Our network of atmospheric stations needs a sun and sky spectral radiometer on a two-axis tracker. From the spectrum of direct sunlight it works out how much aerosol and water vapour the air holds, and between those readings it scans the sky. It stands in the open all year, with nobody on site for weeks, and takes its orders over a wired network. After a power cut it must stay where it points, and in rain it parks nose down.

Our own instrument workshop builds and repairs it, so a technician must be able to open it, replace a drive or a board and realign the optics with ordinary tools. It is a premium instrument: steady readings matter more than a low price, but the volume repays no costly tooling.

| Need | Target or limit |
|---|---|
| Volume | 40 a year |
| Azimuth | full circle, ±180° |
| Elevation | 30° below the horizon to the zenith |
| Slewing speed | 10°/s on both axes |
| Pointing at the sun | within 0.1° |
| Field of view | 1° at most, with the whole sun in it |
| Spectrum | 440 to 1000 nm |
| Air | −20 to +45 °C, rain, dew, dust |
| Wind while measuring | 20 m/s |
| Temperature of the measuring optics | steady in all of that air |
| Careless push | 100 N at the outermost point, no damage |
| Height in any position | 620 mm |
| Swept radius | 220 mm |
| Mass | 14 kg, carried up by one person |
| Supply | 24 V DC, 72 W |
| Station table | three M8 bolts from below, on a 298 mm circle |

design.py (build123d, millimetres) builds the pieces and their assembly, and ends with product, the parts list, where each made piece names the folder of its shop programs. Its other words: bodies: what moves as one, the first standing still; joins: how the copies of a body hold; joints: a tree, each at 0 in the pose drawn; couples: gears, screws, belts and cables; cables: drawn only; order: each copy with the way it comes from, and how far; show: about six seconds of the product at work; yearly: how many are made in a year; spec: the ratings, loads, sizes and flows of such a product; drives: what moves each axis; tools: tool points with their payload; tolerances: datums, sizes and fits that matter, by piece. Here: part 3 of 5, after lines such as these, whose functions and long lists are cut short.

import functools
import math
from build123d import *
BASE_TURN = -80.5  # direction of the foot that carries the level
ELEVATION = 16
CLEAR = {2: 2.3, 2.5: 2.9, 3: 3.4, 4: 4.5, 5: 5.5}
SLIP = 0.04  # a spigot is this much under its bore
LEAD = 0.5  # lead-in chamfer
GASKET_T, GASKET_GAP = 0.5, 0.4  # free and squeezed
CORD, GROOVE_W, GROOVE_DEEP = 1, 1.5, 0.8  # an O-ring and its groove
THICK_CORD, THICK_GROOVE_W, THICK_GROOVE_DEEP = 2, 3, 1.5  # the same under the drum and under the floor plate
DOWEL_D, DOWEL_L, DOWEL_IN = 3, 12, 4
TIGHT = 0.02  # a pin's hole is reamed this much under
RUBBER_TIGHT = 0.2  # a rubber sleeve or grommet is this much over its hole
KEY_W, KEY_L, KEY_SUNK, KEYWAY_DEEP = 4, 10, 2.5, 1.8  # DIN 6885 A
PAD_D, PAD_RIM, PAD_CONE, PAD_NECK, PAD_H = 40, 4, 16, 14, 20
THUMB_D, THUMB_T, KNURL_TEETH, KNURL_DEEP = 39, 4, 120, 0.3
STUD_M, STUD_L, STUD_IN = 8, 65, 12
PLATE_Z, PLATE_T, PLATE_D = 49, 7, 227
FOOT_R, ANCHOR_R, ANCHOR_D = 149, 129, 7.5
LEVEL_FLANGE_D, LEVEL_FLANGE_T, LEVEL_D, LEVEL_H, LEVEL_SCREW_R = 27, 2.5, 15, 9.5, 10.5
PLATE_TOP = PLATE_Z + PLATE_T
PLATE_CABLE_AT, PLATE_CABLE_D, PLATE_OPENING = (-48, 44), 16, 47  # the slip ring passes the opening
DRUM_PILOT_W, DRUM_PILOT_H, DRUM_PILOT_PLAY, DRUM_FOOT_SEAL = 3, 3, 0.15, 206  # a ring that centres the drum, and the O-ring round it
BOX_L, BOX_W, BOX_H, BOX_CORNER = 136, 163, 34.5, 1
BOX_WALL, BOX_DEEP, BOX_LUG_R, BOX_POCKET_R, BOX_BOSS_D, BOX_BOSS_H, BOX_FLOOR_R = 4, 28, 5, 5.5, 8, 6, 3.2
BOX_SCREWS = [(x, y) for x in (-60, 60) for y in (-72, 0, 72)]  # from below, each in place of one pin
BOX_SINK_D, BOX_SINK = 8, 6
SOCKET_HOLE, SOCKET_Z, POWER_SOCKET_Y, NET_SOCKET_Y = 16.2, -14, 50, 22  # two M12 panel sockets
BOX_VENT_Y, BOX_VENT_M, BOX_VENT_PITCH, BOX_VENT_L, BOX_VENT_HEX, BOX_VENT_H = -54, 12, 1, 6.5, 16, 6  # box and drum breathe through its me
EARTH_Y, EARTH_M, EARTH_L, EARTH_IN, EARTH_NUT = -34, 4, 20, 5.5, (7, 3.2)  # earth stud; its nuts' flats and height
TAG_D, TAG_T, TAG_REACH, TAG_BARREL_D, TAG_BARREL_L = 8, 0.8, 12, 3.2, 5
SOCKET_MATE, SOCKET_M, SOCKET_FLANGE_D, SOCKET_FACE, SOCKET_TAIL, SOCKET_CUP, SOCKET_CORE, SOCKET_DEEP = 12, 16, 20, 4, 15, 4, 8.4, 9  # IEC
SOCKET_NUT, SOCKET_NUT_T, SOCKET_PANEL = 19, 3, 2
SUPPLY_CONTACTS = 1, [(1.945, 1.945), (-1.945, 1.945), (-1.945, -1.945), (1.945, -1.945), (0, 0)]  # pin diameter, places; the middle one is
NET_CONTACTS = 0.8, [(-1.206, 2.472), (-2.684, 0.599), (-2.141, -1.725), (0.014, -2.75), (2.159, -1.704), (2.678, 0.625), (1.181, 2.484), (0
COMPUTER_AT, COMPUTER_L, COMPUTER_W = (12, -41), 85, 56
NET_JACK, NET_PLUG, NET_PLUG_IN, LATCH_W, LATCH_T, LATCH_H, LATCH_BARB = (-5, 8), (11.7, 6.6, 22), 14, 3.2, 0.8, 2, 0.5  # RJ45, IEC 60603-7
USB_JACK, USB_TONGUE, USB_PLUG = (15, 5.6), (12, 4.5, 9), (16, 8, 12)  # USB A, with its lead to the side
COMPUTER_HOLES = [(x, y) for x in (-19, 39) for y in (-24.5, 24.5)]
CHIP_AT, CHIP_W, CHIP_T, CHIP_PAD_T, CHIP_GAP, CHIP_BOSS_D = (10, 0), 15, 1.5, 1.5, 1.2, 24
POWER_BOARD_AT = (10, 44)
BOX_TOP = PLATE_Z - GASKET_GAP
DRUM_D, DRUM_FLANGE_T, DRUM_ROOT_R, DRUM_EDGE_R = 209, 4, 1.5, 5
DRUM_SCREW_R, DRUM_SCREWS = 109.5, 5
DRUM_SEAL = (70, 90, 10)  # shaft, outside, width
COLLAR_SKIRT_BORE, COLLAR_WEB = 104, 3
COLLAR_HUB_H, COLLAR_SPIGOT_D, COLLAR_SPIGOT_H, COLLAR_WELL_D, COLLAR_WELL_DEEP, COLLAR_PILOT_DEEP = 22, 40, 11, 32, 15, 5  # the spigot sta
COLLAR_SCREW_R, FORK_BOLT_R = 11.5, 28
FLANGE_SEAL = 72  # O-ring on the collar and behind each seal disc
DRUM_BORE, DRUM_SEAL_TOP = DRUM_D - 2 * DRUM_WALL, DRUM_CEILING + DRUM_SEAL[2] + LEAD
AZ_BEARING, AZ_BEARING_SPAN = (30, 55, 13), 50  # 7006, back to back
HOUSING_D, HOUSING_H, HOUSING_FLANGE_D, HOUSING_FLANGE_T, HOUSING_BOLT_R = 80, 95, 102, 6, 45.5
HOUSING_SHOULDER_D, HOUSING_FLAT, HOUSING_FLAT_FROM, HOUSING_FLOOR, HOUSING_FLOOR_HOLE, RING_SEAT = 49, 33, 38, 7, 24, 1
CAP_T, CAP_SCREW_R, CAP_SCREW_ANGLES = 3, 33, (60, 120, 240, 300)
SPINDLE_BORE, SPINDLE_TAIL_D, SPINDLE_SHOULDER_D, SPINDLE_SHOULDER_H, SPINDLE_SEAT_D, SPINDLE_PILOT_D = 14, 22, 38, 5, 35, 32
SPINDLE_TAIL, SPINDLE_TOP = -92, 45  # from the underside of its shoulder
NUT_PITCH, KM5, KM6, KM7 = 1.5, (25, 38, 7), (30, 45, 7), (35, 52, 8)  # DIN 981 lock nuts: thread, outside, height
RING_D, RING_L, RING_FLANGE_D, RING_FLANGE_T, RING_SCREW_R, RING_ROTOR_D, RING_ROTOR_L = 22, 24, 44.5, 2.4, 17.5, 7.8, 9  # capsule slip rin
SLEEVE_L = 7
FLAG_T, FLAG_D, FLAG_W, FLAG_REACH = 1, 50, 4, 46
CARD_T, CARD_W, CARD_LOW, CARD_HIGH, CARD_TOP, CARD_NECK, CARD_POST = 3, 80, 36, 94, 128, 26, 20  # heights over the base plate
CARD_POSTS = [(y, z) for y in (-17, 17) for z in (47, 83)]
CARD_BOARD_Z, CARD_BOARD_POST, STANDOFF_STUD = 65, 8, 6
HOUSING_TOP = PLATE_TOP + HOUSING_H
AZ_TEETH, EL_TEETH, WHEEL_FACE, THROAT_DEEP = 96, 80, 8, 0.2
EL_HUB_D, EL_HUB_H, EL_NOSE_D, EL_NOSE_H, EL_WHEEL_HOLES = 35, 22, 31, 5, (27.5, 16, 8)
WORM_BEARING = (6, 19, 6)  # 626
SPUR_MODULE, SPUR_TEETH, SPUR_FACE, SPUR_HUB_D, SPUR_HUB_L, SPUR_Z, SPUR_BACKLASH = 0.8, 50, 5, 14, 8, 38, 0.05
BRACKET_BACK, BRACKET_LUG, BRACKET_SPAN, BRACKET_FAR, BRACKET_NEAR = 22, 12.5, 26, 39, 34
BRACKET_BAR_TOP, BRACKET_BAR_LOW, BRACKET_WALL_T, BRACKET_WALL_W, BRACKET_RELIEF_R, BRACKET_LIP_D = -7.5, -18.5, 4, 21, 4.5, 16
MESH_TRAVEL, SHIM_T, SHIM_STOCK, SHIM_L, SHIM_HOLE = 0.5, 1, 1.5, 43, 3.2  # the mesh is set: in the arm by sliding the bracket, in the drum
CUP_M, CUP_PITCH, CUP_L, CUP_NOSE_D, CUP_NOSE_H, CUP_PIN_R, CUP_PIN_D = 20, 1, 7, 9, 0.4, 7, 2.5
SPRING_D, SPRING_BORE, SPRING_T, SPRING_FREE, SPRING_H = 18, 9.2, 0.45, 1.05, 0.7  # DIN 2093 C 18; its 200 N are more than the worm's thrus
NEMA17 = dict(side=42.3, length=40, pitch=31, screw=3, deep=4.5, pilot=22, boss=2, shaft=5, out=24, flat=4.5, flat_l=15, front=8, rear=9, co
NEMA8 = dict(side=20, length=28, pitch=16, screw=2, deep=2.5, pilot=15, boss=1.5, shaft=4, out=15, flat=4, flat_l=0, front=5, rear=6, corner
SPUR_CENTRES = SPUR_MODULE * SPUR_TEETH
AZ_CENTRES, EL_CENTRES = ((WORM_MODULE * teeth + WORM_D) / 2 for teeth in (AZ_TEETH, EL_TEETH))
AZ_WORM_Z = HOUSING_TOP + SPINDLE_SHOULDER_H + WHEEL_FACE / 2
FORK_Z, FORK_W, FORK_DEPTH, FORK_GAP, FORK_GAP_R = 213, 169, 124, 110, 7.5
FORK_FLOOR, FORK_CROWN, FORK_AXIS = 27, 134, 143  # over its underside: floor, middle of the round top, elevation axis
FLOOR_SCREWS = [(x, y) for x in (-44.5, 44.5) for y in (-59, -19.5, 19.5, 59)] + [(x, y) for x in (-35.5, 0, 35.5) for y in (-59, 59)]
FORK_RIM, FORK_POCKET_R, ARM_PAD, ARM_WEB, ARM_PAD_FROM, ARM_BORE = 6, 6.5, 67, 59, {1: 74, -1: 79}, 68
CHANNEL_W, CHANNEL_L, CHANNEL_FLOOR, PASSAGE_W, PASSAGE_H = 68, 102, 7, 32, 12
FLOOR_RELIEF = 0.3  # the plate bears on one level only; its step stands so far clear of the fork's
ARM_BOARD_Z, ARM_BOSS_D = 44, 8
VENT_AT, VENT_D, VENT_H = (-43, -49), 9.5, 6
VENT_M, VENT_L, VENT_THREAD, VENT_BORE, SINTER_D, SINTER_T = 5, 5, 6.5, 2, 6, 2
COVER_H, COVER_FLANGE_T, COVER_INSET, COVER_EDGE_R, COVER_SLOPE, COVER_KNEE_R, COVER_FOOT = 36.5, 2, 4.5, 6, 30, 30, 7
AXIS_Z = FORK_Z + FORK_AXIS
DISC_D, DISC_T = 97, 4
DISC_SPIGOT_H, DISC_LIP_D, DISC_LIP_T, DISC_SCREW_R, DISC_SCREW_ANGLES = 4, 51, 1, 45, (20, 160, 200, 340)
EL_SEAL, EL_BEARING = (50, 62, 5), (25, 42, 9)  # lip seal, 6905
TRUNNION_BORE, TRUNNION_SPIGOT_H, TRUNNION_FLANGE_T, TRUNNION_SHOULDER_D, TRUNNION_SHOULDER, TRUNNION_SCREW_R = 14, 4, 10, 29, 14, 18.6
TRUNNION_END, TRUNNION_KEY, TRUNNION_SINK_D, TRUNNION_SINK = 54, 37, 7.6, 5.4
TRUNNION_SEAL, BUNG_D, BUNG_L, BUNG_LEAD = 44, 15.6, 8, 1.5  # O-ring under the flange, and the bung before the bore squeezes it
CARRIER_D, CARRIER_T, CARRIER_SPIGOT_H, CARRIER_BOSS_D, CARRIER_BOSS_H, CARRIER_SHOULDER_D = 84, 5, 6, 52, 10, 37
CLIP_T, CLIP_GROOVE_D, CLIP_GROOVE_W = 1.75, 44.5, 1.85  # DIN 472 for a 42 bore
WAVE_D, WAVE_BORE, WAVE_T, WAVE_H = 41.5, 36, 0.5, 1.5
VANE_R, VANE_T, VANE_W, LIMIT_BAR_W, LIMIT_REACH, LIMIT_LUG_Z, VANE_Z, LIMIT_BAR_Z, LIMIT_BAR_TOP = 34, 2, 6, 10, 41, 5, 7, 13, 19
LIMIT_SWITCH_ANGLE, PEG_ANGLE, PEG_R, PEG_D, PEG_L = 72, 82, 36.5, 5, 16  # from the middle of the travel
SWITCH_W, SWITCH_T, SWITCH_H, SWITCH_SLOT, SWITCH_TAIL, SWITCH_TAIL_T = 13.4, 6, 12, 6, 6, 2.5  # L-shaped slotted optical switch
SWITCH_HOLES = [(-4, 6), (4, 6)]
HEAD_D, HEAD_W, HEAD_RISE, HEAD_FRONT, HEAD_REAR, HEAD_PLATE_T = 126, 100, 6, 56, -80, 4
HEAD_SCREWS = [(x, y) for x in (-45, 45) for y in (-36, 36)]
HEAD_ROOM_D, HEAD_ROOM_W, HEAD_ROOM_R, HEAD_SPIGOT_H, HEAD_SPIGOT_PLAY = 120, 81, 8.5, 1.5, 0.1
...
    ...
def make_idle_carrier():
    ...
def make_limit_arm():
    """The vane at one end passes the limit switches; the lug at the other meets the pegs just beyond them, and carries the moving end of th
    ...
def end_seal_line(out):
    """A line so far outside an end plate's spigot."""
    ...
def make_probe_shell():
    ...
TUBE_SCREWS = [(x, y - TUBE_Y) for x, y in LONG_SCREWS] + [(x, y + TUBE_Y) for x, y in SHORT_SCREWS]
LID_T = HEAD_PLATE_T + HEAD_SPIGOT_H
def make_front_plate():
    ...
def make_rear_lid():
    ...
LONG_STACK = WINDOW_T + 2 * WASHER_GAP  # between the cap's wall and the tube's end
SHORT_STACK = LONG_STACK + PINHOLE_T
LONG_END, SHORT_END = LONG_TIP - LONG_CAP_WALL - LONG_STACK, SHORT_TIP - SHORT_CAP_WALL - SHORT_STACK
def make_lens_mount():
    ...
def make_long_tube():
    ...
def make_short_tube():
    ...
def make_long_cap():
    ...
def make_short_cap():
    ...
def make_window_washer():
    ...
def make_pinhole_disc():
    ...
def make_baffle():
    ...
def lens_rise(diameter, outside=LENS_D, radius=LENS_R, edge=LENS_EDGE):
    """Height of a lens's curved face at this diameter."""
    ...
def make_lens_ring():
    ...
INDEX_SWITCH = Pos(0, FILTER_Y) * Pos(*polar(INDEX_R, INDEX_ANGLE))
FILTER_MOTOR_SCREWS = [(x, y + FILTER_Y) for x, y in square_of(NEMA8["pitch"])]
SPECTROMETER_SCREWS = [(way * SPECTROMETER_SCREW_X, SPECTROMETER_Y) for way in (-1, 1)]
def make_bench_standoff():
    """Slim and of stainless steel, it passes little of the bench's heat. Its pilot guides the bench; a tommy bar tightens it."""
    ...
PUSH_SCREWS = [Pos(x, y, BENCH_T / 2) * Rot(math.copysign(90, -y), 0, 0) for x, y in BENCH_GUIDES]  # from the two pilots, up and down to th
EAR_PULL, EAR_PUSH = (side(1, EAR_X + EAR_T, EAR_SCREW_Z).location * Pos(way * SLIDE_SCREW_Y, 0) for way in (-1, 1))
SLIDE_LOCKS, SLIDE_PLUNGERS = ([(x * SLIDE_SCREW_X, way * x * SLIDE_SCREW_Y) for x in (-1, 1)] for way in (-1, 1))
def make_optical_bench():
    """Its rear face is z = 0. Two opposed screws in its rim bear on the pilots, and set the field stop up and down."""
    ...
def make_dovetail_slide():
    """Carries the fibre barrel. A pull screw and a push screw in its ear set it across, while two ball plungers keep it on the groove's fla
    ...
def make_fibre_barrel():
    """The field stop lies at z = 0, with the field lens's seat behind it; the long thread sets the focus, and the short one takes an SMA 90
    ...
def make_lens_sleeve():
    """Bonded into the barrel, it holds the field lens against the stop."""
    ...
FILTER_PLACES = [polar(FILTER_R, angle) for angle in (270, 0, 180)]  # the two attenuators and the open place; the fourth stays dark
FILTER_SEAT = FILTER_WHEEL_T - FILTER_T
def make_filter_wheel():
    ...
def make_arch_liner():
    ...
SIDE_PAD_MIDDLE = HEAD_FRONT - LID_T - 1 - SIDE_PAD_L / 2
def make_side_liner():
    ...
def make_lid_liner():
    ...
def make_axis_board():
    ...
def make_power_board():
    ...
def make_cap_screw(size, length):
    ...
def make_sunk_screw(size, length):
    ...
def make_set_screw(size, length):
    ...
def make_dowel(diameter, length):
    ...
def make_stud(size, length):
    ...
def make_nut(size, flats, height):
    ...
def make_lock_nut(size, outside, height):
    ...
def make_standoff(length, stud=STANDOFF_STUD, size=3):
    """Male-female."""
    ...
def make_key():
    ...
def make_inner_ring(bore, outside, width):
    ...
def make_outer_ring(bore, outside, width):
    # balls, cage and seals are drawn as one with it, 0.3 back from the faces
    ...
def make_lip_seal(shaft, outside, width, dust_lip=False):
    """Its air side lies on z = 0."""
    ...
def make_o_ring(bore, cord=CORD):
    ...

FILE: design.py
def laid_o_ring(line, cord):
    """An O-ring, as it lies in a groove that isn't round."""
    with BuildPart() as ring:
        with BuildSketch(Plane.XZ):
            with Locations((line.bounding_box().max.X, 0)):
                Circle(cord / 2)
        sweep(path=line.wire())
    return ring.part


def make_floor_seal():
    return laid_o_ring(floor_seal_line(), THICK_CORD)


def make_probe_gasket():
    return laid_o_ring(end_seal_line(END_GROOVE_W / 2), END_CORD)


def make_disc_spring():
    """Its rim bears on z = 0."""
    with BuildPart() as spring:
        revolve(half_section((SPRING_D, 0), (SPRING_D, -SPRING_T), (SPRING_BORE, -SPRING_H), (SPRING_BORE, SPRING_T - SPRING_H)))
    return spring.part


def make_plunger():
    """Its nose is z = 0."""
    with BuildPart() as body:
        revolve(half_section((0, -PLUNGER_L), (PLUNGER_M, -PLUNGER_L, 0.25), (PLUNGER_M, 0, 0.25), (PLUNGER_BALL + 0.04, 0), (PLUNGER_BALL + 0.04, -0.6 * PLUNGER_L), (0, -0.6 * PLUNGER_L)))
        with Locations((0, 0, -PLUNGER_L)):
            Box(2 * PLUNGER_M, 0.4, 1, mode=Mode.SUBTRACT)
    return body.part


def make_plunger_ball():
    """Pressed in by half of its stroke."""
    with BuildPart() as ball:
        with Locations((0, 0, DOVETAIL_LIFT - PLUNGER_BALL / 2)):
            Sphere(PLUNGER_BALL / 2)
    return ball.part


def make_circlip():
    outer = CLIP_GROOVE_D / 2
    with BuildPart() as clip:
        with BuildSketch():
            Circle(outer)
            with Locations((0, -0.8)):
                Circle(outer - 3.3, mode=Mode.SUBTRACT)
            with Locations(polar(outer - 3.2, 252), polar(outer - 3.2, 288)):
                Circle(2.7)
                Circle(1.25, mode=Mode.SUBTRACT)
            Rectangle(7.1, 2 * outer, align=(Align.CENTER, Align.MAX), mode=Mode.SUBTRACT)
        extrude(amount=CLIP_T)
    return clip.part


def make_wave_washer():
    wave = (WAVE_H - WAVE_T) / 2
    rim = lambda d: Edge.make_spline([(*polar(d / 2, a), wave + wave * math.cos(math.radians(3 * a))) for a in range(0, 360, 10)], periodic=True)
    with BuildPart() as spring:
        extrude(Face.make_surface_from_curves(rim(WAVE_BORE + 0.5), rim(WAVE_D)), amount=WAVE_T, dir=(0, 0, 1))
    return spring.part


def make_stepper(motor):
    """Its flange lies on z = 0 and its leads leave toward -y."""
    with BuildPart() as case:
        Box(motor["side"], motor["side"], motor["length"], align=DOWN)
        chamfer(case.edges().filter_by(Axis.Z), motor["corner"])
        with Locations((0, 0, -motor["front"])):  # the lamination stack, a little inside the end caps
            with PolarLocations(motor["side"] / 2**0.5, 4, 45):
                Box(2.1 * motor["corner"], motor["side"], motor["length"] - motor["front"] - motor["rear"], align=DOWN, mode=Mode.SUBTRACT)
        Cylinder(motor["pilot"] / 2, motor["boss"], align=UP)
        with Locations((0, 0, motor["boss"])):
            hole(motor["shaft"] + 0.1, motor["boss"] + motor["front"] - 1)
        with Locations(*square_of(motor["pitch"])):
            hole(motor["screw"], motor["deep"])
    return case.part


def make_stepper_shaft(motor):
    with BuildPart() as shaft:
        revolve(half_section((0, 1.2 - motor["front"]), (motor["shaft"], 1.2 - motor["front"]), (motor["shaft"], motor["out"], 0.3), (0, motor["out"])))
        if motor["flat_l"]:
            with Locations((0, motor["flat"] - motor["shaft"] / 2, motor["out"] - motor["flat_l"])):
                Box(motor["shaft"], motor["shaft"], motor["flat_l"], align=(Align.CENTER, Align.MIN, Align.MIN), mode=Mode.SUBTRACT)
    return shaft.part


def make_slip_ring():
    with BuildPart() as stator:
        Cylinder(RING_FLANGE_D / 2, RING_FLANGE_T, align=UP)
        Cylinder(RING_D / 2, RING_L, align=DOWN)
        with Locations((0, 0, RING_FLANGE_T)):
            hole(RING_ROTOR_D + 0.1, RING_L - 2)
            with Locations(*circle_of(RING_SCREW_R, 3)):
                hole(CLEAR[4], RING_FLANGE_T)
    return stator.part


def make_slip_ring_rotor():
    top = RING_FLANGE_T + RING_ROTOR_L
    with BuildPart() as rotor:
        revolve(half_section((0, 5 - RING_L), (RING_ROTOR_D, 5 - RING_L), (RING_ROTOR_D, top, 0.3), (0, top)))
    return rotor.part

def make_ring_sleeve():
    """A rubber sleeve by which the spindle turns the slip ring's rotor."""
    return washer(SPINDLE_BORE + RUBBER_TIGHT, RING_ROTOR_D - RUBBER_TIGHT, SLEEVE_L)


def make_switch():
    with BuildPart() as switch:
        Box(SWITCH_W, SWITCH_T, SWITCH_H, align=UP)
        Box(SWITCH_W, SWITCH_T / 2 + SWITCH_TAIL, SWITCH_TAIL_T, align=(Align.CENTER, Align.MIN, Align.MIN))
        with Locations((0, 0, SWITCH_H)):
            Box(SWITCH_SLOT, SWITCH_T, SWITCH_SLOT, align=DOWN, mode=Mode.SUBTRACT)
        with Locations(*[(x, y, SWITCH_TAIL_T) for x, y in SWITCH_HOLES]):
            hole(CLEAR[2], SWITCH_TAIL_T)
    return switch.part


def make_index_switch():
    """It senses over its origin; the lead leaves toward -y."""
    with BuildPart() as switch:
        with BuildSketch():
            with Locations((0, HALL_NOSE)):
                RectangleRounded(HALL_W, HALL_L, 1.5, align=(Align.CENTER, Align.MAX))
            with Locations(*HALL_HOLES):
                Circle(BOARD_HOLE_D / 2, mode=Mode.SUBTRACT)
        extrude(amount=HALL_T)
    return switch.part


def make_index_magnet():
    with BuildPart() as magnet:
        revolve(half_section((0, 0), (MAGNET_D, 0, 0.15), (MAGNET_D, MAGNET_L, 0.15), (0, MAGNET_L)))
    return magnet.part


def make_level_case():
    with BuildPart() as case:
        revolve(half_section((0, 0), (LEVEL_FLANGE_D, 0), (LEVEL_FLANGE_D, LEVEL_FLANGE_T, 0.3), (LEVEL_D, LEVEL_FLANGE_T), (LEVEL_D, LEVEL_H, LEAD), (LEVEL_D - 3, LEVEL_H),
                             (LEVEL_D - 3, LEVEL_FLANGE_T), (0, LEVEL_FLANGE_T)))
        with Locations(*[(x - ANCHOR_R, y, LEVEL_FLANGE_T) for x, y in LEVEL_SCREWS]):
            hole(CLEAR[2], LEVEL_FLANGE_T)
    return case.part


def make_level_vial():
    with BuildPart() as vial:
        with Locations((0, 0, LEVEL_FLANGE_T)):
            Cylinder(LEVEL_D / 2 - 1.5, LEVEL_H - LEVEL_FLANGE_T - LEAD, align=UP)
        with Locations((0, 0, LEVEL_H - LEAD)):  # the ring that the bubble is read by
            Torus(3, 0.2, mode=Mode.SUBTRACT)
    return vial.part


def make_socket_shell():
    """M12 panel socket: M16 x 1.5 in the panel, whose outer face is z = 0."""
    with BuildPart() as shell:
        revolve(half_section((SOCKET_MATE, -SOCKET_TAIL), (SOCKET_M, -SOCKET_TAIL), (SOCKET_M, 0), (SOCKET_FLANGE_D, 0), (SOCKET_FLANGE_D, SOCKET_FACE, 0.4), (SOCKET_MATE, SOCKET_FACE, 0.4)))
    return shell.part


def make_socket_insert(pin, spots):
    with BuildPart() as insert:
        floor, top = SOCKET_FACE - SOCKET_DEEP, SOCKET_FACE - 0.5
        revolve(half_section((0, -SOCKET_TAIL), (SOCKET_MATE - 0.06, -SOCKET_TAIL), (SOCKET_MATE - 0.06, floor), (SOCKET_CORE, floor), (SOCKET_CORE, top), (0, top)))
        with Locations((0, SOCKET_CORE / 2, SOCKET_FACE)):  # keyway of coding A
            Box(0.9, 0.7, 2 * SOCKET_DEEP, mode=Mode.SUBTRACT)
        with Locations(*[(x, y, top) for x, y in spots]):
            hole(pin + 0.46, top + SOCKET_TAIL)
    return insert.part


def make_socket_contacts(pin, spots):
    top, low = SOCKET_FACE - 0.8, -SOCKET_TAIL - SOCKET_CUP
    with BuildPart() as contacts:
        with Locations(*spots):
            with Locations((0, 0, top)):
                Cylinder(pin / 2 + 0.2, top - low, align=DOWN)
                hole(pin + 0.04, SOCKET_DEEP)
            with Locations(under(low)):
                hole(pin + 0.04, SOCKET_CUP - 0.8)
    return contacts.part


def make_socket_nut():
    with BuildPart() as nut:
        with BuildSketch(Plane.XY.offset(-SOCKET_PANEL)):
            RegularPolygon(SOCKET_NUT / 2, 6, major_radius=False)
            Circle(SOCKET_M / 2 + 0.04, mode=Mode.SUBTRACT)
        extrude(amount=-SOCKET_NUT_T)
    return nut.part


def make_box_vent():
    # its membrane, and the O-ring under its head, aren't drawn
    with BuildPart() as vent:
        with BuildSketch():
            RegularPolygon(BOX_VENT_HEX / 2, 6, major_radius=False)
        extrude(amount=BOX_VENT_H / 2)
        revolve(half_section((0, -BOX_VENT_L), (BOX_VENT_M, -BOX_VENT_L, LEAD), (BOX_VENT_M, 0), (BOX_VENT_HEX - 1, 0), (BOX_VENT_HEX - 1, BOX_VENT_H, 1), (0, BOX_VENT_H)))
        with Locations((0, 0, BOX_VENT_H - 1)):
            hole(BOX_VENT_M / 2, BOX_VENT_H + BOX_VENT_L)
        with Locations((0, 0, BOX_VENT_H / 2)):
            Box(2, BOX_VENT_HEX, 1, align=UP, mode=Mode.SUBTRACT)
    return vent.part


def make_earth_tag():
    """Its wire leaves along +x."""
    with BuildPart() as tag:
        with BuildSketch():
            Circle(TAG_D / 2)
            Rectangle(TAG_REACH, TAG_BARREL_D, align=(Align.MIN, Align.CENTER))
            Circle(CLEAR[EARTH_M] / 2, mode=Mode.SUBTRACT)
        extrude(amount=TAG_T)
        with Locations((TAG_REACH, 0)):
            Box(TAG_BARREL_L, TAG_BARREL_D, TAG_BARREL_D, align=(Align.MAX, Align.CENTER, Align.MIN))
    return tag.part


NET_PORT, USB_PORT = (side(-1, COMPUTER_L / 2, z).location * Pos(-y, 0) for y, z in (NET_JACK, USB_JACK))  # their mouths, on the computer


def make_network_plug():
    top, nose = NET_PLUG[1] / 2, -NET_PLUG_IN
    back, belly = top + LATCH_H, top + LATCH_H - LATCH_T
    with BuildPart() as plug:
        with Locations((0, 0, nose)):
            Box(*NET_PLUG, align=UP)
        with BuildSketch(Plane.YZ):
            Polygon((top, nose), (back, nose + 1), (back, -5), (back + LATCH_BARB, -2), (back, -2), (back, 3), (belly, 3), (belly, nose + 2), (top, nose + 2), align=None)
        extrude(amount=LATCH_W / 2, both=True)
    return plug.part


def make_usb_plug():
    with BuildPart() as plug:
        Box(*USB_TONGUE, align=DOWN)
        Box(*USB_PLUG, align=UP)
    return plug.part


def make_coupling():
    # both halves are drawn as one
    with BuildPart() as coupling:
        revolve(half_section((BUS_D, 0), (COUPLING_D, 0, 1.5), (COUPLING_D, COUPLING_L, 1.5), (BUS_D, COUPLING_L)))
    return coupling.part


def make_coupling_clip():
    with BuildPart() as clip:
        with BuildSketch(Plane.YZ):
            with Locations((0, HOLDER_T + COUPLING_D / 2)):
                Circle(COUPLING_D / 2 + HOLDER_T / 2)
                Circle(COUPLING_D / 2, mode=Mode.SUBTRACT)
                Rectangle(HOLDER_MOUTH, COUPLING_D, align=(Align.CENTER, Align.MIN), mode=Mode.SUBTRACT)
            Rectangle(HOLDER_W, 0.9 * HOLDER_T, align=(Align.CENTER, Align.MIN))
        extrude(amount=HOLDER_W / 2, both=True)
    return clip.part


def make_loop_clip():
    """A P-clip, drawn oval by the two leads that it grips; its screw is on the z axis, and they run along y on its -x side."""
    # its two legs are drawn as one
    with BuildPart() as clip:
        with BuildSketch(Plane.XZ):
            with Locations((-LOOP_CLIP_REACH, 0)):
                Rectangle(LOOP_CLIP_REACH + LOOP_CLIP_W / 2, 2 * LOOP_CLIP_T, align=Align.MIN)
                with Locations((0, LOOP_CLIP_T + BUS_D)):
                    SlotCenterToCenter(BUS_D, BUS_D + 2 * LOOP_CLIP_T, rotation=90)
                    SlotCenterToCenter(BUS_D, BUS_D, rotation=90, mode=Mode.SUBTRACT)
        extrude(amount=LOOP_CLIP_W / 2, both=True)
        fillet(clip.edges().filter_by(Axis.Z).group_by(Axis.X)[-1], 0.4 * LOOP_CLIP_W)
        with Locations((0, 0, 2 * LOOP_CLIP_T)):
            hole(LOOP_CLIP_HOLE, 2 * LOOP_CLIP_T)
    return clip.part


def make_computer():
    with BuildPart() as computer:
        with BuildSketch():
            RectangleRounded(COMPUTER_L, COMPUTER_W, BOARD_CORNER)
            with Locations(*COMPUTER_HOLES):
                Circle(CLEAR[2.5] / 2, mode=Mode.SUBTRACT)
        extrude(amount=BOARD_T)
        with Locations(CHIP_AT):
            Box(CHIP_W, CHIP_W, CHIP_T, align=DOWN)
        for x, y, length, width, height in ((-32, NET_JACK[0], 21, 16, 13.5), (-34, USB_JACK[0], 17, 13, 15), (-34, -21, 17, 13, 15), (12, 24, 40, 5, 8.5), (18, -8, 14, 10, 1)):  # Ethernet, USB, pins, memory
            with Locations((x, y, BOARD_T)):
                Box(length, width, height, align=UP)
        with Locations(NET_PORT):
            Box(NET_PLUG[0] + 0.1, NET_PLUG[1] + SLIP, NET_PLUG_IN, align=DOWN, mode=Mode.SUBTRACT)
            for start, rise in ((0, 0.05), (2, LATCH_BARB + 0.1)):  # the latch's way, and its catch
                with Locations((0, 0, -start)):
                    Box(LATCH_W + 0.2, NET_PLUG[1] / 2 + LATCH_H + rise, NET_PLUG_IN - start, align=(Align.CENTER, Align.MIN, Align.MAX), mode=Mode.SUBTRACT)
        with Locations(USB_PORT):
            Box(USB_TONGUE[0] - TIGHT, USB_TONGUE[1] - TIGHT, USB_TONGUE[2], align=DOWN, mode=Mode.SUBTRACT)
    return computer.part


def make_thermal_pad():
    with BuildPart() as pad:
        Box(CHIP_W, CHIP_W, CHIP_PAD_T, align=UP)
    return pad.part


@functools.cache
def make_plug(series, ways):
    # only the header is soldered; the lead's plug, which pulls out, is drawn as one with it
    size = JST[series]
    length, width, height = size["pitch"] * (ways - 1) + size["ends"], size["width"], size["height"]
    with BuildPart() as plug:
        Box(length, width, height, align=UP)
        Box(length - 1.7, width - 1.7, size["mated"], align=UP)
        with Locations(*[(way * (length / 2 - 2.2), -width / 2, height) for way in (-1, 1)]):  # the key slots
            Box(1, 1.6, height / 2, align=DOWN, mode=Mode.SUBTRACT)
    return plug.part


def make_grommet(hole_d, length):
    stem, bore, rim = hole_d + RUBBER_TIGHT, hole_d - 2 * GROMMET_WALL, hole_d + 2 * GROMMET_RIM_W
    with BuildPart() as grommet:
        revolve(half_section((bore, -length), (stem, -length, LEAD), (stem, 0), (rim, 0), (rim, GROMMET_RIM_T, LEAD), (bore, GROMMET_RIM_T)))
    return grommet.part


def make_bung(*holes):
    with BuildPart() as bung:
        revolve(half_section((0, 0), (BUNG_D, 0), (BUNG_D, BUNG_L, BUNG_LEAD), (0, BUNG_L)))
        for x in holes:
            with Locations((x, 0, BUNG_L)):
                hole(BUS_D, BUNG_L)
    return bung.part


def make_fibre_plug():
    """The ferrule's tip is z = 0."""
    ferrule, floor = FERRULE_D - SLIP, -SMA_L
    with BuildPart() as plug:
        revolve(half_section((0, 0), (ferrule, 0, 0.3), (ferrule, floor), (SMA_D, floor), (SMA_D, -SMA_NUT_FROM), (SMA_NUT_D, -SMA_NUT_FROM, 0.3), (SMA_NUT_D, -SMA_NUT_TO, 0.3),
                             (SMA_BODY_D, -SMA_NUT_TO), (SMA_BODY_D, -SMA_PLUG_L), (0, -SMA_PLUG_L)))
    return plug.part


def make_glass(diameter, thickness):
    with BuildPart() as glass:
        Cylinder(diameter / 2, thickness, align=UP)
    return glass.part


def make_sinter():
    with BuildPart() as disc:
        Cylinder((SINTER_D + 0.08) / 2, SINTER_T, align=UP)
    return disc.part


def plano_convex(outside, radius, edge):
    """Its flat face is z = 0."""
    rim, between, crown = ((d / 2, lens_rise(d, outside, radius, edge)) for d in (outside, outside / 2, 0))
    with BuildPart() as lens:
        with BuildSketch(Plane.XZ):
            with BuildLine():
                Polyline(crown, (0, 0), (outside / 2, 0), rim)
                ThreePointArc(rim, between, crown)
            make_face()
        revolve()
    return lens.part


def make_lens():
    return plano_convex(LENS_D, LENS_R, LENS_EDGE)


def make_field_lens():
    return plano_convex(FIELD_LENS_D, FIELD_LENS_R, FIELD_LENS_EDGE)


def make_spectrometer():
    with BuildPart() as case:
        Box(SPECTROMETER_W, SPECTROMETER_H, SPECTROMETER_L, align=DOWN)
        fillet(case.edges().filter_by(Axis.Z), 2)
        with Locations((0, PIGTAIL_Y, -SPECTROMETER_L)):  # its fibre leaves by this bush
            Cylinder(SMA_BODY_D / 2, PIGTAIL_L, align=DOWN)
        with Locations(*circle_of(SPECTROMETER_SCREW_X, 2)):
            hole(3, 6)
    return case.part


def make_sun_sensor():
    """A quadrant photodiode that looks along +z, on its amplifier board."""
    with BuildPart() as sensor:
        with Locations((0, TUBE_Y + 1.5)):
            Box(38, 21, BOARD_T, align=DOWN)
        with Locations((0, TUBE_Y)):
            Cylinder(7, 5, align=UP)
        with Locations(*SENSOR_POSTS):
            hole(BOARD_HOLE_D, BOARD_T)
    return sensor.part


def make_to220():
    """The case of the heater and of its cut-out; the leads leave toward -y."""
    with BuildPart() as case:
        with Locations((0, -4.5)):
            Box(10.2, 15.5, 3, align=UP)
        with Locations((0, -8)):
            Box(10.2, 8.5, 4.5, align=UP)
        with Locations((0, 0, 3)):
            hole(CLEAR[3], 3)
    return case.part


def make_thermistor():
    with BuildPart() as lug:
        Cylinder(3, 0.8, align=UP)
        with Locations((0, 2.5)):
            Box(3, 3, 0.8, align=(Align.CENTER, Align.MIN, Align.MIN))
        with Locations((0, 4.5)):
            Box(3, 5, 3, align=(Align.CENTER, Align.MIN, Align.MIN))
        with Locations((0, 0, 0.8)):
            hole(BOARD_HOLE_D, 0.8)
    return lug.part


def make_desiccant():
    with BuildPart() as pack:
        Box(*DESICCANT, align=UP)
        fillet(pack.edges().filter_by(Axis.Z), 3)
    return pack.part


# ================================================================ where things stand
BASE = Rot(0, 0, BASE_TURN)
PLATE, ON_PLATE, BOX = BASE * Pos(0, 0, PLATE_Z), BASE * Pos(0, 0, PLATE_TOP), BASE * Pos(0, 0, BOX_TOP)
FEET = [BASE * Pos(x, y) for x, y in circle_of(FOOT_R, 3)]
LEVEL, RING = ON_PLATE * Pos(ANCHOR_R, 0), ON_PLATE * Pos(0, 0, RING_SEAT - RING_FLANGE_T)
*SOCKETS, EARTH, BOX_VENT = (BOX * side(-1, BOX_L / 2, SOCKET_Z).location * Pos(-y, 0) for y in (POWER_SOCKET_Y, NET_SOCKET_Y, EARTH_Y, BOX_VENT_Y))
TAG = EARTH * Pos(0, 0, -BOX_WALL) * Rot(0, 180, 0)
COMPUTER, POWER_BOARD = BOX * Pos(*COMPUTER_AT, BOX_BOSS_TOP), BOX * Pos(*POWER_BOARD_AT, BOX_BOSS_TOP)
CARD = BASE * side(-1, HOUSING_FLAT + CARD_POST, PLATE_TOP).location
SPINDLE, FORK = Pos(0, 0, HOUSING_TOP), Pos(0, 0, FORK_Z)
SIDES = (1, -1)  # drive arm, idle arm
ARM = {way: side(way, ARM_PAD, AXIS_Z).location for way in SIDES}
COVERS = [side(way, FORK_W / 2 + GASKET_GAP, FORK_Z + FORK_CROWN).location for way in SIDES]
DISCS = [side(way, FORK_GAP / 2, AXIS_Z).location for way in SIDES]
TRUNNION = {way: Pos(0, 0, AXIS_Z) * Rot(-ELEVATION, 0, 0) * side(way, HEAD_W / 2).location for way in SIDES}
HEAD = Pos(0, 0, AXIS_Z) * Rot(90 - ELEVATION, 0, 0) * Pos(0, HEAD_RISE)
FRONT, LID = HEAD * Pos(0, 0, HEAD_FRONT), HEAD * under(HEAD_REAR)
LONG, SHORT, BENCH = HEAD * Pos(0, -TUBE_Y), HEAD * Pos(0, TUBE_Y), HEAD * Pos(0, 0, BENCH_REAR)
FILTER_MOTOR, FILTER_WHEEL = BENCH * Pos(0, FILTER_Y, BENCH_MOTOR_DEEP) * Rot(0, 0, 90), HEAD * Pos(0, FILTER_Y, FILTER_WHEEL_Z)
SPECTROMETER, HEATER, THERMISTOR = BENCH * Pos(0, SPECTROMETER_Y), BENCH * Pos(*HEATER_AT) * Rot(0, 180, 0), BENCH * Pos(*THERMISTOR_AT) * under(0)
CUT_OUT = BENCH * Pos(*CUT_OUT_AT) * Rot(0, 0, -90) * Rot(0, 180, 0)
AXIS_BOARDS = [CARD * Pos(0, CARD_BOARD_Z, CARD_T + CARD_BOARD_POST), side(-1, ARM_PAD, FORK_Z + ARM_BOARD_Z).location, HEAD * Pos(0, 0, HEAD_REAR + LID_T + LID_POST_H)]
SWITCHES = [CARD * Plane((0, CARD_SWITCH_Z, 0), x_dir=(0, -1, 0), z_dir=(0, 0, -1)).location, *[ARM[-1] * place for place in LIMIT_SWITCHES]]
HALL = BENCH * Pos(0, 0, BENCH_T) * INDEX_SWITCH
BOARDS = [(place, {name: AXIS_PLUGS[name] for name in names}) for place, names in zip(AXIS_BOARDS, FITTED)] + [(POWER_BOARD, POWER_PLUGS)]
PLUGS = [(k, (series, ways), place * Pos(x, y, BOARD_T)) for k, (place, fitted) in enumerate(BOARDS) for series, ways, x, y in fitted.values()]
SQUEEZE, IN_GROOVE, IN_THICK_GROOVE = Pos(0, 0, (GASKET_GAP - GASKET_T) / 2), Pos(0, 0, -GROOVE_DEEP / 2), Pos(0, 0, -THICK_GROOVE_DEEP / 2)
SLIDE = BENCH * Pos(0, -TUBE_Y)
PLUNGERS = [SLIDE * Pos(x, y, DOVETAIL_DEEP - DOVETAIL_LIFT) for x, y in SLIDE_PLUNGERS]
PACKS = [HEAD * Pos(way * HEAD_ROOM_W / 2, 0, DESICCANT_Z) * Rot(0, -90 * way, 0) for way in SIDES]
DUCT_Z, ARM_RUN_X = FORK_Z + 15, -87  # the cables' way along the channel and up the idle arm
HOLDER = ARM[-1] * Pos(*COUPLING_AT)
COUPLING = HOLDER * Pos(-COUPLING_L / 2, 0, HOLDER_T + COUPLING_D / 2) * Rot(0, 90, 0)
LIMIT_ARM = TRUNNION[-1] * Pos(0, 0, TRUNNION_NUT - EL_HUB_H)
LOOP_POSTS = [ARM[-1] * Pos(*LOOP_POST_AT), LIMIT_ARM * LIMIT_AIM * Pos(LOOP_POST_R, 0, LIMIT_BAR_TOP)]
LOOP_CLIPS = [post * Pos(0, 0, length) for post, length in zip(LOOP_POSTS, LOOP_POST_L)]
BUNGS = [TRUNNION[way] * Pos(0, 0, 1 - TRUNNION_SPIGOT_H) for way in SIDES]

DRIVES = [BASE * Pos(AZ_CENTRES, 0, AZ_WORM_Z) * Rot(90, 0, 0), Pos(ARM_PAD + BRACKET_BACK, 0, AXIS_Z - EL_CENTRES) * Rot(90, 0, 0)]
WORM_TURNS = [-BASE_TURN * AZ_TEETH, (90 - ELEVATION) * EL_TEETH - 90]  # so that each thread lies in its wheel's gaps
WORMS = [drive * Rot(0, 0, turn) for drive, turn in zip(DRIVES, WORM_TURNS)]
MOTORS = [drive * Pos(0, -SPUR_CENTRES, MOTOR_Z) for drive in DRIVES]
ROTORS = [motor * Rot(0, 0, 180 / SPUR_TEETH - turn) for motor, turn in zip(MOTORS, WORM_TURNS)]
GEARS = [place * Pos(0, 0, SPUR_Z) for place in WORMS] + [place * Pos(0, 0, SPUR_Z - MOTOR_Z) for place in ROTORS]
GEAR_SCREWS = [gear * Pos(0, SPUR_HUB_D / 2, SPUR_SCREW_Z) * Rot(-90, 0, 0) for gear in GEARS]
WORM_BEARINGS = [drive * Pos(0, 0, z) for drive in DRIVES for z in (-BRACKET_SPAN - WORM_BEARING[2], BRACKET_SPAN)]
AZ_BEARINGS = [SPINDLE * Pos(0, 0, z) for z in (LOWER_BEARING, -AZ_BEARING[2])]
EL_BEARINGS = [ARM[way] * Pos(0, 0, CARRIER_SEAT) for way in SIDES]


def at_each(frame, places, z=0):
    return [frame * Pos(x, y, z) for x, y in places]


def on_bracket(places, *depths):
    return [drive * Pos(-depth, y, z) * Rot(0, 90, 0) for drive, depth in zip(DRIVES, depths) for z, y in places]


def copies(part, places):
    return [part.moved(place) for place in places]


def plugs(series, ways):
    return copies(make_plug(series, ways), [place for _, kind, place in PLUGS if kind == (series, ways)])


if __name__ == "__main__":
    assembly = Compound(children=[
        PLATE * make_base_plate(),  # Base plate-1
        *copies(make_foot_bush(), at_each(PLATE, circle_of(FOOT_R, 3))),  # Foot bush
        *copies(make_foot_pad(), FEET),  # Foot pad
        *copies(make_thumbwheel(), [foot * Pos(0, 0, PAD_H) for foot in FEET]),  # Thumbwheel
        *copies(make_nut(STUD_M, 13, 6.8), [foot * Pos(0, 0, PAD_H + THUMB_T) for foot in FEET]),  # Foot nut
        *copies(make_stud(STUD_M, STUD_L), [foot * Pos(0, 0, PAD_H - STUD_IN + STUD_L) for foot in FEET]),  # Levelling stud
        ON_PLATE * Pos(*PLATE_CABLE_AT) * make_grommet(PLATE_CABLE_D, PLATE_T),  # Plate grommet-1
        LEVEL * make_level_case(),  # Level case-1
        LEVEL * make_level_vial(),  # Level vial-1
        *copies(make_cap_screw(2, 6), at_each(ON_PLATE, LEVEL_SCREWS, LEVEL_FLANGE_T)),  # Level screw
        BOX * make_finned_box(),  # Finned box-1
        BOX * SQUEEZE * make_box_gasket(),  # Box gasket-1
        *copies(make_cap_screw(4, 35), [s * under(0) for s in at_each(BOX, BOX_SCREWS, BOX_SINK - BOX_H)]),  # Box screw
        SOCKETS[0] * make_socket_shell(),  # Supply socket-1
        SOCKETS[0] * make_socket_insert(*SUPPLY_CONTACTS),  # Supply socket insert-1
        SOCKETS[0] * make_socket_contacts(*SUPPLY_CONTACTS),  # Supply socket contacts-1
        SOCKETS[0] * Pos(0, 0, SOCKET_PANEL - BOX_WALL) * make_socket_nut(),  # Supply socket nut-1
        SOCKETS[1] * make_socket_shell(),  # Network socket-1
        SOCKETS[1] * make_socket_insert(*NET_CONTACTS),  # Network socket insert-1
        SOCKETS[1] * make_socket_contacts(*NET_CONTACTS),  # Network socket contacts-1
        SOCKETS[1] * Pos(0, 0, SOCKET_PANEL - BOX_WALL) * make_socket_nut(),  # Network socket nut-1
        BOX_VENT * make_box_vent(),  # Box vent-1
        EARTH * Pos(0, 0, EARTH_L - EARTH_IN - BOX_WALL) * make_stud(EARTH_M, EARTH_L),  # Earth stud-1
        TAG * make_earth_tag(),  # Earth tag-1
        *copies(make_nut(EARTH_M, *EARTH_NUT), [TAG * Pos(0, 0, TAG_T), EARTH, EARTH * Pos(0, 0, EARTH_NUT[1])]),  # Earth nut
        COMPUTER * make_computer(),  # Computer-1
        COMPUTER * NET_PORT * make_network_plug(),  # Network plug-1
        COMPUTER * USB_PORT * make_usb_plug(),  # USB plug-1
        COMPUTER * Pos(*CHIP_AT, -CHIP_T - (CHIP_PAD_T + CHIP_GAP) / 2) * make_thermal_pad(),  # Thermal pad-1
        *copies(make_cap_screw(2.5, 6), at_each(COMPUTER, COMPUTER_HOLES, BOARD_T)),  # Computer screw
        POWER_BOARD * make_power_board(),  # Power board-1
        *copies(make_axis_board(), AXIS_BOARDS),  # Axis board
        *copies(make_cap_screw(3, 6), [s for b in AXIS_BOARDS + [POWER_BOARD] for s in at_each(b, BOARD_HOLES, BOARD_T)]),  # Board screw
        *plugs("XH", 2),  # Two-way plug
        *plugs("XH", 3),  # Three-way plug
        *plugs("XH", 4),  # Four-way plug
        *plugs("XH", 5),  # Five-way plug
        *plugs("XH", 6),  # Six-way plug
        *plugs("PH", 2),  # Small two-way plug
        RING * make_slip_ring(),  # Slip ring-1
        RING * make_slip_ring_rotor(),  # Slip ring rotor-1
        *copies(make_cap_screw(4, 8), [s * under(0) for s in at_each(RING, circle_of(RING_SCREW_R, 3))]),  # Slip ring screw
        SPINDLE * Pos(0, 0, SPINDLE_TAIL + LEAD) * make_ring_sleeve(),  # Rotor sleeve-1
        ON_PLATE * make_azimuth_housing(),  # Azimuth housing-1
        *copies(make_cap_screw(5, 12), at_each(ON_PLATE, HOUSING_BOLTS, HOUSING_FLANGE_T)),  # Housing bolt
        ON_PLATE * Pos(*HOUSING_DOWEL, -PLATE_T + 0.5) * make_dowel(DOWEL_D, DOWEL_L),  # Housing dowel-1
        *copies(make_outer_ring(*AZ_BEARING), AZ_BEARINGS),  # Azimuth outer ring
        *copies(make_inner_ring(*AZ_BEARING), AZ_BEARINGS),  # Azimuth inner ring
        SPINDLE * Pos(0, 0, -AZ_BEARING_SPAN) * make_bearing_spacer(),  # Bearing spacer-1
        SPINDLE * Pos(0, 0, -AZ_BEARING_SPAN) * make_inner_spacer(),  # Inner spacer-1
        BASE * SPINDLE * make_bearing_cap(),  # Bearing cap-1
        *copies(make_sunk_screw(3, 8), at_each(BASE * SPINDLE, CAP_SCREWS, CAP_T)),  # Bearing cap screw
        SPINDLE * make_spindle(),  # Spindle-1
        SPINDLE * under(LOWER_BEARING) * make_lock_nut(*KM6),  # Preload nut-1
        SPINDLE * side(1, SPINDLE_SEAT_D / 2 - KEY_SUNK, SPINDLE_KEY_Z).location * Rot(0, 0, 90) * make_key(),  # Key-1
        Pos(0, 0, AZ_WORM_Z) * make_azimuth_wheel(),  # Azimuth wheel-1
        Pos(0, 0, FLAG_Z) * Rot(0, 0, 90) * make_home_flag(),  # Home flag-1
        Pos(0, 0, FLAG_Z + FLAG_T) * make_lock_nut(*KM7),  # Wheel nut-1
        *copies(make_standoff(CARD_POST), at_each(CARD, CARD_POSTS, -CARD_POST)),  # Plate standoff

        CARD * make_board_plate(),  # Board plate-1
        *copies(make_cap_screw(3, 8), at_each(CARD, CARD_POSTS, CARD_T)),  # Plate screw
        *copies(make_standoff(CARD_BOARD_POST, CARD_T), at_each(CARD, CARD_BOARD_HOLES, CARD_T)),  # Board standoff
        *copies(make_switch(), SWITCHES),  # Optical switch
        *copies(make_cap_screw(2, 6), [s for switch in SWITCHES for s in at_each(switch, SWITCH_HOLES, SWITCH_TAIL_T)]),  # Switch screw
        *copies(make_worm_bracket(), DRIVES),  # Worm bracket
        *copies(make_cap_screw(4, 16), on_bracket(BRACKET_SCREWS, BRACKET_LUG, BRACKET_LUG)),  # Bracket screw
        *copies(make_dowel(DOWEL_D, DOWEL_L), on_bracket(BRACKET_DOWELS, BRACKET_BACK + SHIM_T + DOWEL_IN, BRACKET_BACK + DOWEL_IN)),  # Bracket dowel
        DRIVES[0] * Pos(-BRACKET_BACK - SHIM_T, 0, 0) * Rot(0, 90, 0) * make_mesh_shim(),  # Mesh shim-1
        WORMS[0] * make_worm(),  # Azimuth worm-1
        WORMS[1] * make_worm(),  # Elevation worm-1
        *copies(make_outer_ring(*WORM_BEARING), WORM_BEARINGS),  # Worm outer ring
        *copies(make_inner_ring(*WORM_BEARING), WORM_BEARINGS),  # Worm inner ring
        *copies(make_disc_spring(), WORM_BEARINGS[::2]),  # Disc spring
        *copies(make_preload_cup(), WORM_BEARINGS[::2]),  # Preload cup
        *copies(make_set_screw(3, 8), [drive * CUP_LOCK * Pos(0, 0, BRACKET_BAR_LOW + CUP_M / 2 + 8) for drive in DRIVES]),  # Cup set screw
        *copies(make_stepper(NEMA17), MOTORS),  # Stepper
        *copies(make_stepper_shaft(NEMA17), ROTORS),  # Stepper shaft
        *copies(make_cap_screw(3, 8), [s for drive in DRIVES for s in at_each(drive, MOTOR_SCREWS, BRACKET_NEAR)]),  # Stepper screw
        *copies(make_spur_gear(), GEARS[:2]),  # Worm spur gear
        *copies(make_spur_gear(), GEARS[2:]),  # Motor spur gear
        *copies(make_set_screw(3, 5), GEAR_SCREWS),  # Gear set screw
        ON_PLATE * make_drum(),  # Drum-1
        ON_PLATE * IN_THICK_GROOVE * make_o_ring(DRUM_FOOT_SEAL, THICK_CORD),  # Drum gasket-1
        *copies(make_cap_screw(4, 10), at_each(ON_PLATE, circle_of(DRUM_SCREW_R, DRUM_SCREWS), DRUM_FLANGE_T)),  # Drum screw
        under(PLATE_TOP + DRUM_SEAL_TOP) * make_lip_seal(*DRUM_SEAL, dust_lip=True),  # Drum seal-1
        FORK * make_collar(),  # Collar-1
        FORK * Pos(0, 0, -COLLAR_WEB) * make_seal_sleeve(),  # Seal sleeve-1
        *copies(make_o_ring(FLANGE_SEAL), [place * IN_GROOVE for place in (*DISCS, FORK)]),  # Flange seal
        *copies(make_cap_screw(4, 20), at_each(FORK, circle_of(COLLAR_SCREW_R, 4), COLLAR_SPIGOT_H - COLLAR_WELL_DEEP)),  # Collar screw
        SPINDLE * Pos(*SPINDLE_DOWEL, SPINDLE_TOP - DOWEL_IN) * make_dowel(DOWEL_D, DOWEL_L),  # Collar dowel-1
        FORK * make_fork(),  # Fork-1
        *copies(make_cap_screw(5, 16), at_each(FORK, FORK_BOLTS, CHANNEL_FLOOR)),  # Fork bolt
        FORK * Pos(*FORK_DOWEL, -DOWEL_IN) * make_dowel(DOWEL_D, DOWEL_L),  # Fork dowel-1
        FORK * Pos(*VENT_AT) * make_breather_pin(),  # Breather pin-1
        FORK * Pos(*VENT_AT, -VENT_H) * make_sinter(),  # Breather filter-1
        FORK * Pos(0, 0, FLOOR_SEAT + FLOOR_RELIEF) * IN_THICK_GROOVE * make_floor_seal(),  # Floor gasket-1
        FORK * Pos(0, 0, FORK_FLOOR) * make_floor_plate(),  # Floor plate-1
        *copies(make_sunk_screw(2, 8), at_each(FORK, FLOOR_SCREWS, FORK_FLOOR)),  # Floor screw
        *copies(make_side_cover(), COVERS),  # Side cover
        *copies(make_cover_gasket(), [cover * Pos(0, 0, -GASKET_GAP) * SQUEEZE for cover in COVERS]),  # Cover gasket
        *copies(make_cap_screw(2, 8), [s for cover in COVERS for s in at_each(cover, COVER_SCREWS, COVER_FLANGE_T)]),  # Cover screw
        *copies(make_seal_disc(), DISCS),  # Seal disc
        *copies(make_lip_seal(*EL_SEAL), [disc * Pos(0, 0, DISC_LIP_T - DISC_T) for disc in DISCS]),  # Trunnion seal
        *copies(make_cap_screw(3, 16), [s for way in SIDES for s in at_each(ARM[way], DISC_SCREWS)]),  # Disc screw
        *copies(make_trunnion(), TRUNNION.values()),  # Trunnion
        *copies(make_o_ring(TRUNNION_SEAL), [place * IN_GROOVE for place in TRUNNION.values()]),  # Probe seal
        BUNGS[0] * make_bung(),  # Trunnion bung-1
        BUNGS[1] * make_bung(-SIDE_BY_SIDE, SIDE_BY_SIDE),  # Cable bung-1
        *copies(make_cap_screw(4, 12), [s for way in SIDES for s in at_each(TRUNNION[way], TRUNNION_SCREWS, TRUNNION_FLANGE_T - TRUNNION_SINK)]),  # Trunnion screw
        *copies(make_dowel(DOWEL_D, DOWEL_L), [TRUNNION[way] * Pos(*TRUNNION_DOWEL, -DOWEL_IN) for way in SIDES]),  # Trunnion dowel
        ARM[1] * make_drive_carrier(),  # Drive carrier-1
        ARM[-1] * make_idle_carrier(),  # Idle carrier-1
        *copies(make_cap_screw(4, 12), [s for way in SIDES for s in at_each(ARM[way], CARRIER_SCREWS, CARRIER_T)]),  # Carrier screw
        *copies(make_outer_ring(*EL_BEARING), EL_BEARINGS),  # Elevation outer ring
        *copies(make_inner_ring(*EL_BEARING), EL_BEARINGS),  # Elevation inner ring
        ARM[1] * Pos(0, 0, CARRIER_GROOVE) * make_circlip(),  # Circlip-1
        ARM[-1] * Pos(0, 0, CARRIER_SEAT - WAVE_H) * make_wave_washer(),  # Wave washer-1
        *copies(make_key(), [TRUNNION[way] * side(1, EL_BEARING[0] / 2 - KEY_SUNK, TRUNNION_KEY).location * Rot(0, 0, 90) for way in SIDES]),  # Key
        TRUNNION[1] * Pos(0, 0, TRUNNION_NUT - EL_HUB_H - EL_HUB_LOW) * make_elevation_wheel(),  # Elevation wheel-1
        LIMIT_ARM * make_limit_arm(),  # Limit arm-1
        *copies(make_lock_nut(*KM5), [TRUNNION[way] * Pos(0, 0, TRUNNION_NUT) for way in SIDES]),  # Trunnion nut
        *copies(make_dowel(PEG_D, PEG_L), at_each(ARM[-1], PEGS)),  # Stop peg
        HOLDER * make_coupling_clip(),  # Coupling clip-1
        COUPLING * make_coupling(),  # Lead coupling-1
        LOOP_POSTS[0] * make_standoff(LOOP_POST_L[0], LOOP_POST_STUD, LOOP_POST_M),  # Fixed loop post-1
        LOOP_POSTS[1] * make_standoff(LOOP_POST_L[1], LOOP_POST_STUD, LOOP_POST_M),  # Moving loop post-1
        *copies(make_loop_clip(), LOOP_CLIPS),  # Loop clip
        *copies(washer(*LOOP_WASHER), [clip * Pos(0, 0, 2 * LOOP_CLIP_T) for clip in LOOP_CLIPS]),  # Loop washer
        *copies(make_cap_screw(LOOP_POST_M, 10), [clip * Pos(0, 0, 2 * LOOP_CLIP_T + LOOP_WASHER[2]) for clip in LOOP_CLIPS]),  # Loop screw
        HEAD * make_probe_shell(),  # Probe shell-1
        FRONT * make_front_plate(),  # Front plate-1
        LID * make_rear_lid(),  # Rear lid-1
        *copies(make_probe_gasket(), [end * Pos(0, 0, END_GROOVE_DEEP / 2 - HEAD_PLATE_T) for end in (FRONT, LID)]),  # Probe gasket
        *copies(make_cap_screw(3, 10), at_each(FRONT, HEAD_SCREWS) + at_each(LID, HEAD_SCREWS)),  # Probe screw
        LONG * Pos(0, 0, HEAD_FRONT) * make_lens_mount(),  # Lens mount-1
        LONG * Pos(0, 0, LENS_Z) * make_lens(),  # Lens-1
        LONG * Pos(0, 0, LENS_Z + lens_rise(LENS_RING_BORE)) * make_lens_ring(),  # Lens ring-1
        LONG * Pos(0, 0, LONG_SEAM) * make_long_tube(),  # Long tube-1
        LONG * Pos(0, 0, LONG_SEAM - THREAD_RELIEF_W / 2) * make_o_ring(SEAM_SEAL),  # Seam seal-1
        *copies(make_baffle(), [LONG * Pos(0, 0, LONG_END - (BAFFLES - k) * BAFFLE_L) for k in range(BAFFLES)]),  # Baffle
        LONG * Pos(0, 0, LONG_TIP) * make_long_cap(),  # Long cap-1
        *copies(make_o_ring(LONG_SEAL), [LONG * Pos(0, 0, HEAD_FRONT) * IN_GROOVE, LONG * Pos(0, 0, LONG_TIP - LONG_CAP_L - CAP_GAP / 2)]),  # Long tube seal
        SHORT * Pos(0, 0, HEAD_FRONT) * make_short_tube(),  # Short tube-1
        SHORT * Pos(0, 0, SHORT_END + WASHER_GAP) * make_pinhole_disc(),  # Pinhole disc-1
        SHORT * Pos(0, 0, SHORT_TIP) * make_short_cap(),  # Short cap-1
        *copies(make_o_ring(SHORT_SEAL), [SHORT * Pos(0, 0, HEAD_FRONT) * IN_GROOVE, SHORT * Pos(0, 0, SHORT_TIP - SHORT_CAP_L - CAP_GAP / 2)]),  # Short tube seal
        *copies(make_glass(WINDOW_D, WINDOW_T), [LONG * Pos(0, 0, LONG_END + WASHER_GAP), SHORT * Pos(0, 0, SHORT_END + WASHER_GAP + PINHOLE_T)]),  # Window
        *copies(make_window_washer(), [tube * Pos(0, 0, z + (WASHER_GAP - WASHER_T) / 2) for tube, end, stack in ((LONG, LONG_END, LONG_STACK), (SHORT, SHORT_END, SHORT_STACK)) for z in (end, end + stack - WASHER_GAP)]),  # Window washer
        *copies(make_cap_screw(2, 6), at_each(FRONT, TUBE_SCREWS, TUBE_FLANGE_T)),  # Tube screw
        HEAD * Pos(0, 0, POST_Z) * make_sun_sensor(),  # Sun sensor-1
        *copies(make_cap_screw(3, 6), [s * under(0) for s in at_each(HEAD, SENSOR_POSTS, POST_Z - BOARD_T)]),  # Sensor screw
        *copies(make_bench_standoff(), [s * under(0) for s in at_each(HEAD, BENCH_POSTS, POST_Z)]),  # Bench standoff
        BENCH * make_optical_bench(),  # Optical bench-1
        *copies(make_grommet(BENCH_CABLE_D, BENCH_T), at_each(BENCH, BENCH_CABLES, BENCH_T)),  # Grommet
        *copies(washer(*BENCH_WASHER), at_each(BENCH, BENCH_POSTS, -BENCH_WASHER[2])),  # Bench washer
        *copies(make_cap_screw(3, 8), [s * under(0) for s in at_each(BENCH, BENCH_POSTS, -BENCH_WASHER[2])]),  # Bench screw
        *copies(make_set_screw(3, PUSH_SCREW_L), [BENCH * s * Pos(0, 0, (STANDOFF_PILOT_D - SLIP) / 2 + PUSH_SCREW_L) for s in PUSH_SCREWS]),  # Bench push screw
        FILTER_MOTOR * make_stepper(NEMA8),  # Filter stepper-1
        FILTER_MOTOR * make_stepper_shaft(NEMA8),  # Filter stepper shaft-1
        *copies(make_cap_screw(2, 6), at_each(BENCH, FILTER_MOTOR_SCREWS, BENCH_T)),  # Filter stepper screw
        FILTER_WHEEL * make_filter_wheel(),  # Filter wheel-1
        FILTER_WHEEL * Pos(*FILTER_PLACES[0], FILTER_SEAT) * make_glass(FILTER_D, FILTER_T),  # Dense filter-1
        FILTER_WHEEL * Pos(*FILTER_PLACES[1], FILTER_SEAT) * make_glass(FILTER_D, FILTER_T),  # Light filter-1
        FILTER_WHEEL * Pos(*polar(INDEX_R, INDEX_ANGLE), FILTER_WHEEL_T - MAGNET_L) * make_index_magnet(),  # Index magnet-1
        HALL * make_index_switch(),  # Index switch-1
        *copies(make_cap_screw(3, 8), at_each(HALL, HALL_HOLES, HALL_T)),  # Index switch screw
        FILTER_WHEEL * Pos(0, -FILTER_HUB_D / 2, FILTER_SCREW_Z) * Rot(90, 0, 0) * make_set_screw(3, 4),  # Wheel set screw-1
        SLIDE * make_dovetail_slide(),  # Dovetail slide-1
        *copies(make_set_screw(3, 6), [s * under(DOVETAIL_DEEP - 6) for s in at_each(SLIDE, SLIDE_LOCKS)]),  # Slide set screw
        *copies(make_plunger(), PLUNGERS),  # Gib plunger
        *copies(make_plunger_ball(), PLUNGERS),  # Gib plunger ball
        SLIDE * EAR_PULL * make_cap_screw(2.5, 10),  # Slide pull screw-1
        SLIDE * EAR_PUSH * Pos(0, 0, PUSH_SCREW_L - EAR_T - EAR_GAP) * make_set_screw(2.5, PUSH_SCREW_L),  # Slide push screw-1
        LONG * Pos(0, 0, FOCUS_Z) * make_fibre_barrel(),  # Fibre barrel-1
        LONG * under(FOCUS_Z) * make_field_lens(),  # Field lens-1
        LONG * under(FOCUS_Z - lens_rise(LENS_SLEEVE_BORE, FIELD_LENS_D, FIELD_LENS_R, FIELD_LENS_EDGE)) * make_lens_sleeve(),  # Lens sleeve-1
        LONG * Pos(0, 0, FOCUS_Z - FIBRE_GAP) * make_fibre_plug(),  # Fibre plug-1
        SLIDE * under(-SLIDE_T) * make_nut(BARREL_M, 13, 4),  # Focus nut-1
        SPECTROMETER * make_spectrometer(),  # Spectrometer-1
        *copies(make_cap_screw(3, 12), at_each(BENCH, SPECTROMETER_SCREWS, BENCH_T)),  # Spectrometer screw
        *copies(make_desiccant(), PACKS),  # Desiccant
        HEATER * make_to220(),  # Heater-1
        CUT_OUT * make_to220(),  # Thermostat-1
        *copies(make_cap_screw(3, 8), [place * Pos(0, 0, 3) for place in (HEATER, CUT_OUT)]),  # Heater screw
        THERMISTOR * make_thermistor(),  # Thermistor-1
        THERMISTOR * Pos(0, 0, 0.8) * make_cap_screw(3, 6),  # Thermistor screw-1
        *copies(make_arch_liner(), [HEAD * Pos(0, 0, HEAD_REAR + LID_T + LINER_T + 1) * Rot(0, 0, turn - LINER_ANGLE / 2) for turn in (0, 180)]),  # Arch liner
        *copies(make_side_liner(), [HEAD * Pos(x, 0, SIDE_PAD_MIDDLE) * Rot(0, -90, 0) for x in (HEAD_ROOM_W / 2, SIDE_PAD_T - HEAD_ROOM_W / 2)]),  # Side liner
        HEAD * Pos(0, 0, HEAD_REAR + LID_T) * make_lid_liner(),  # Lid liner-1
    ])


# ================================================================ the product
def point(frame, x=0, y=0, z=0):
    return [round(v, 3) for v in (frame * Pos(x, y, z)).position]


def toward(frame, x=0, y=0, z=1):
    return [round(v, 5) for v in (frame * Pos(x, y, z)).position - frame.position]


def each(name, last, first=1):
    return [f"{name}-{k}" for k in range(first, last + 1)]


def nth(name, k, count):
    """The k-th set (from 0) of so many copies."""
    return each(name, (k + 1) * count, k * count + 1)


def ones(*names):
    return [name + "-1" for name in names]


def thread(male, size, pitch, start, end, x=0, y=0):
    return {"male": male, "d": size, "pitch": pitch, "from": [x, y, start], "to": [x, y, end]}
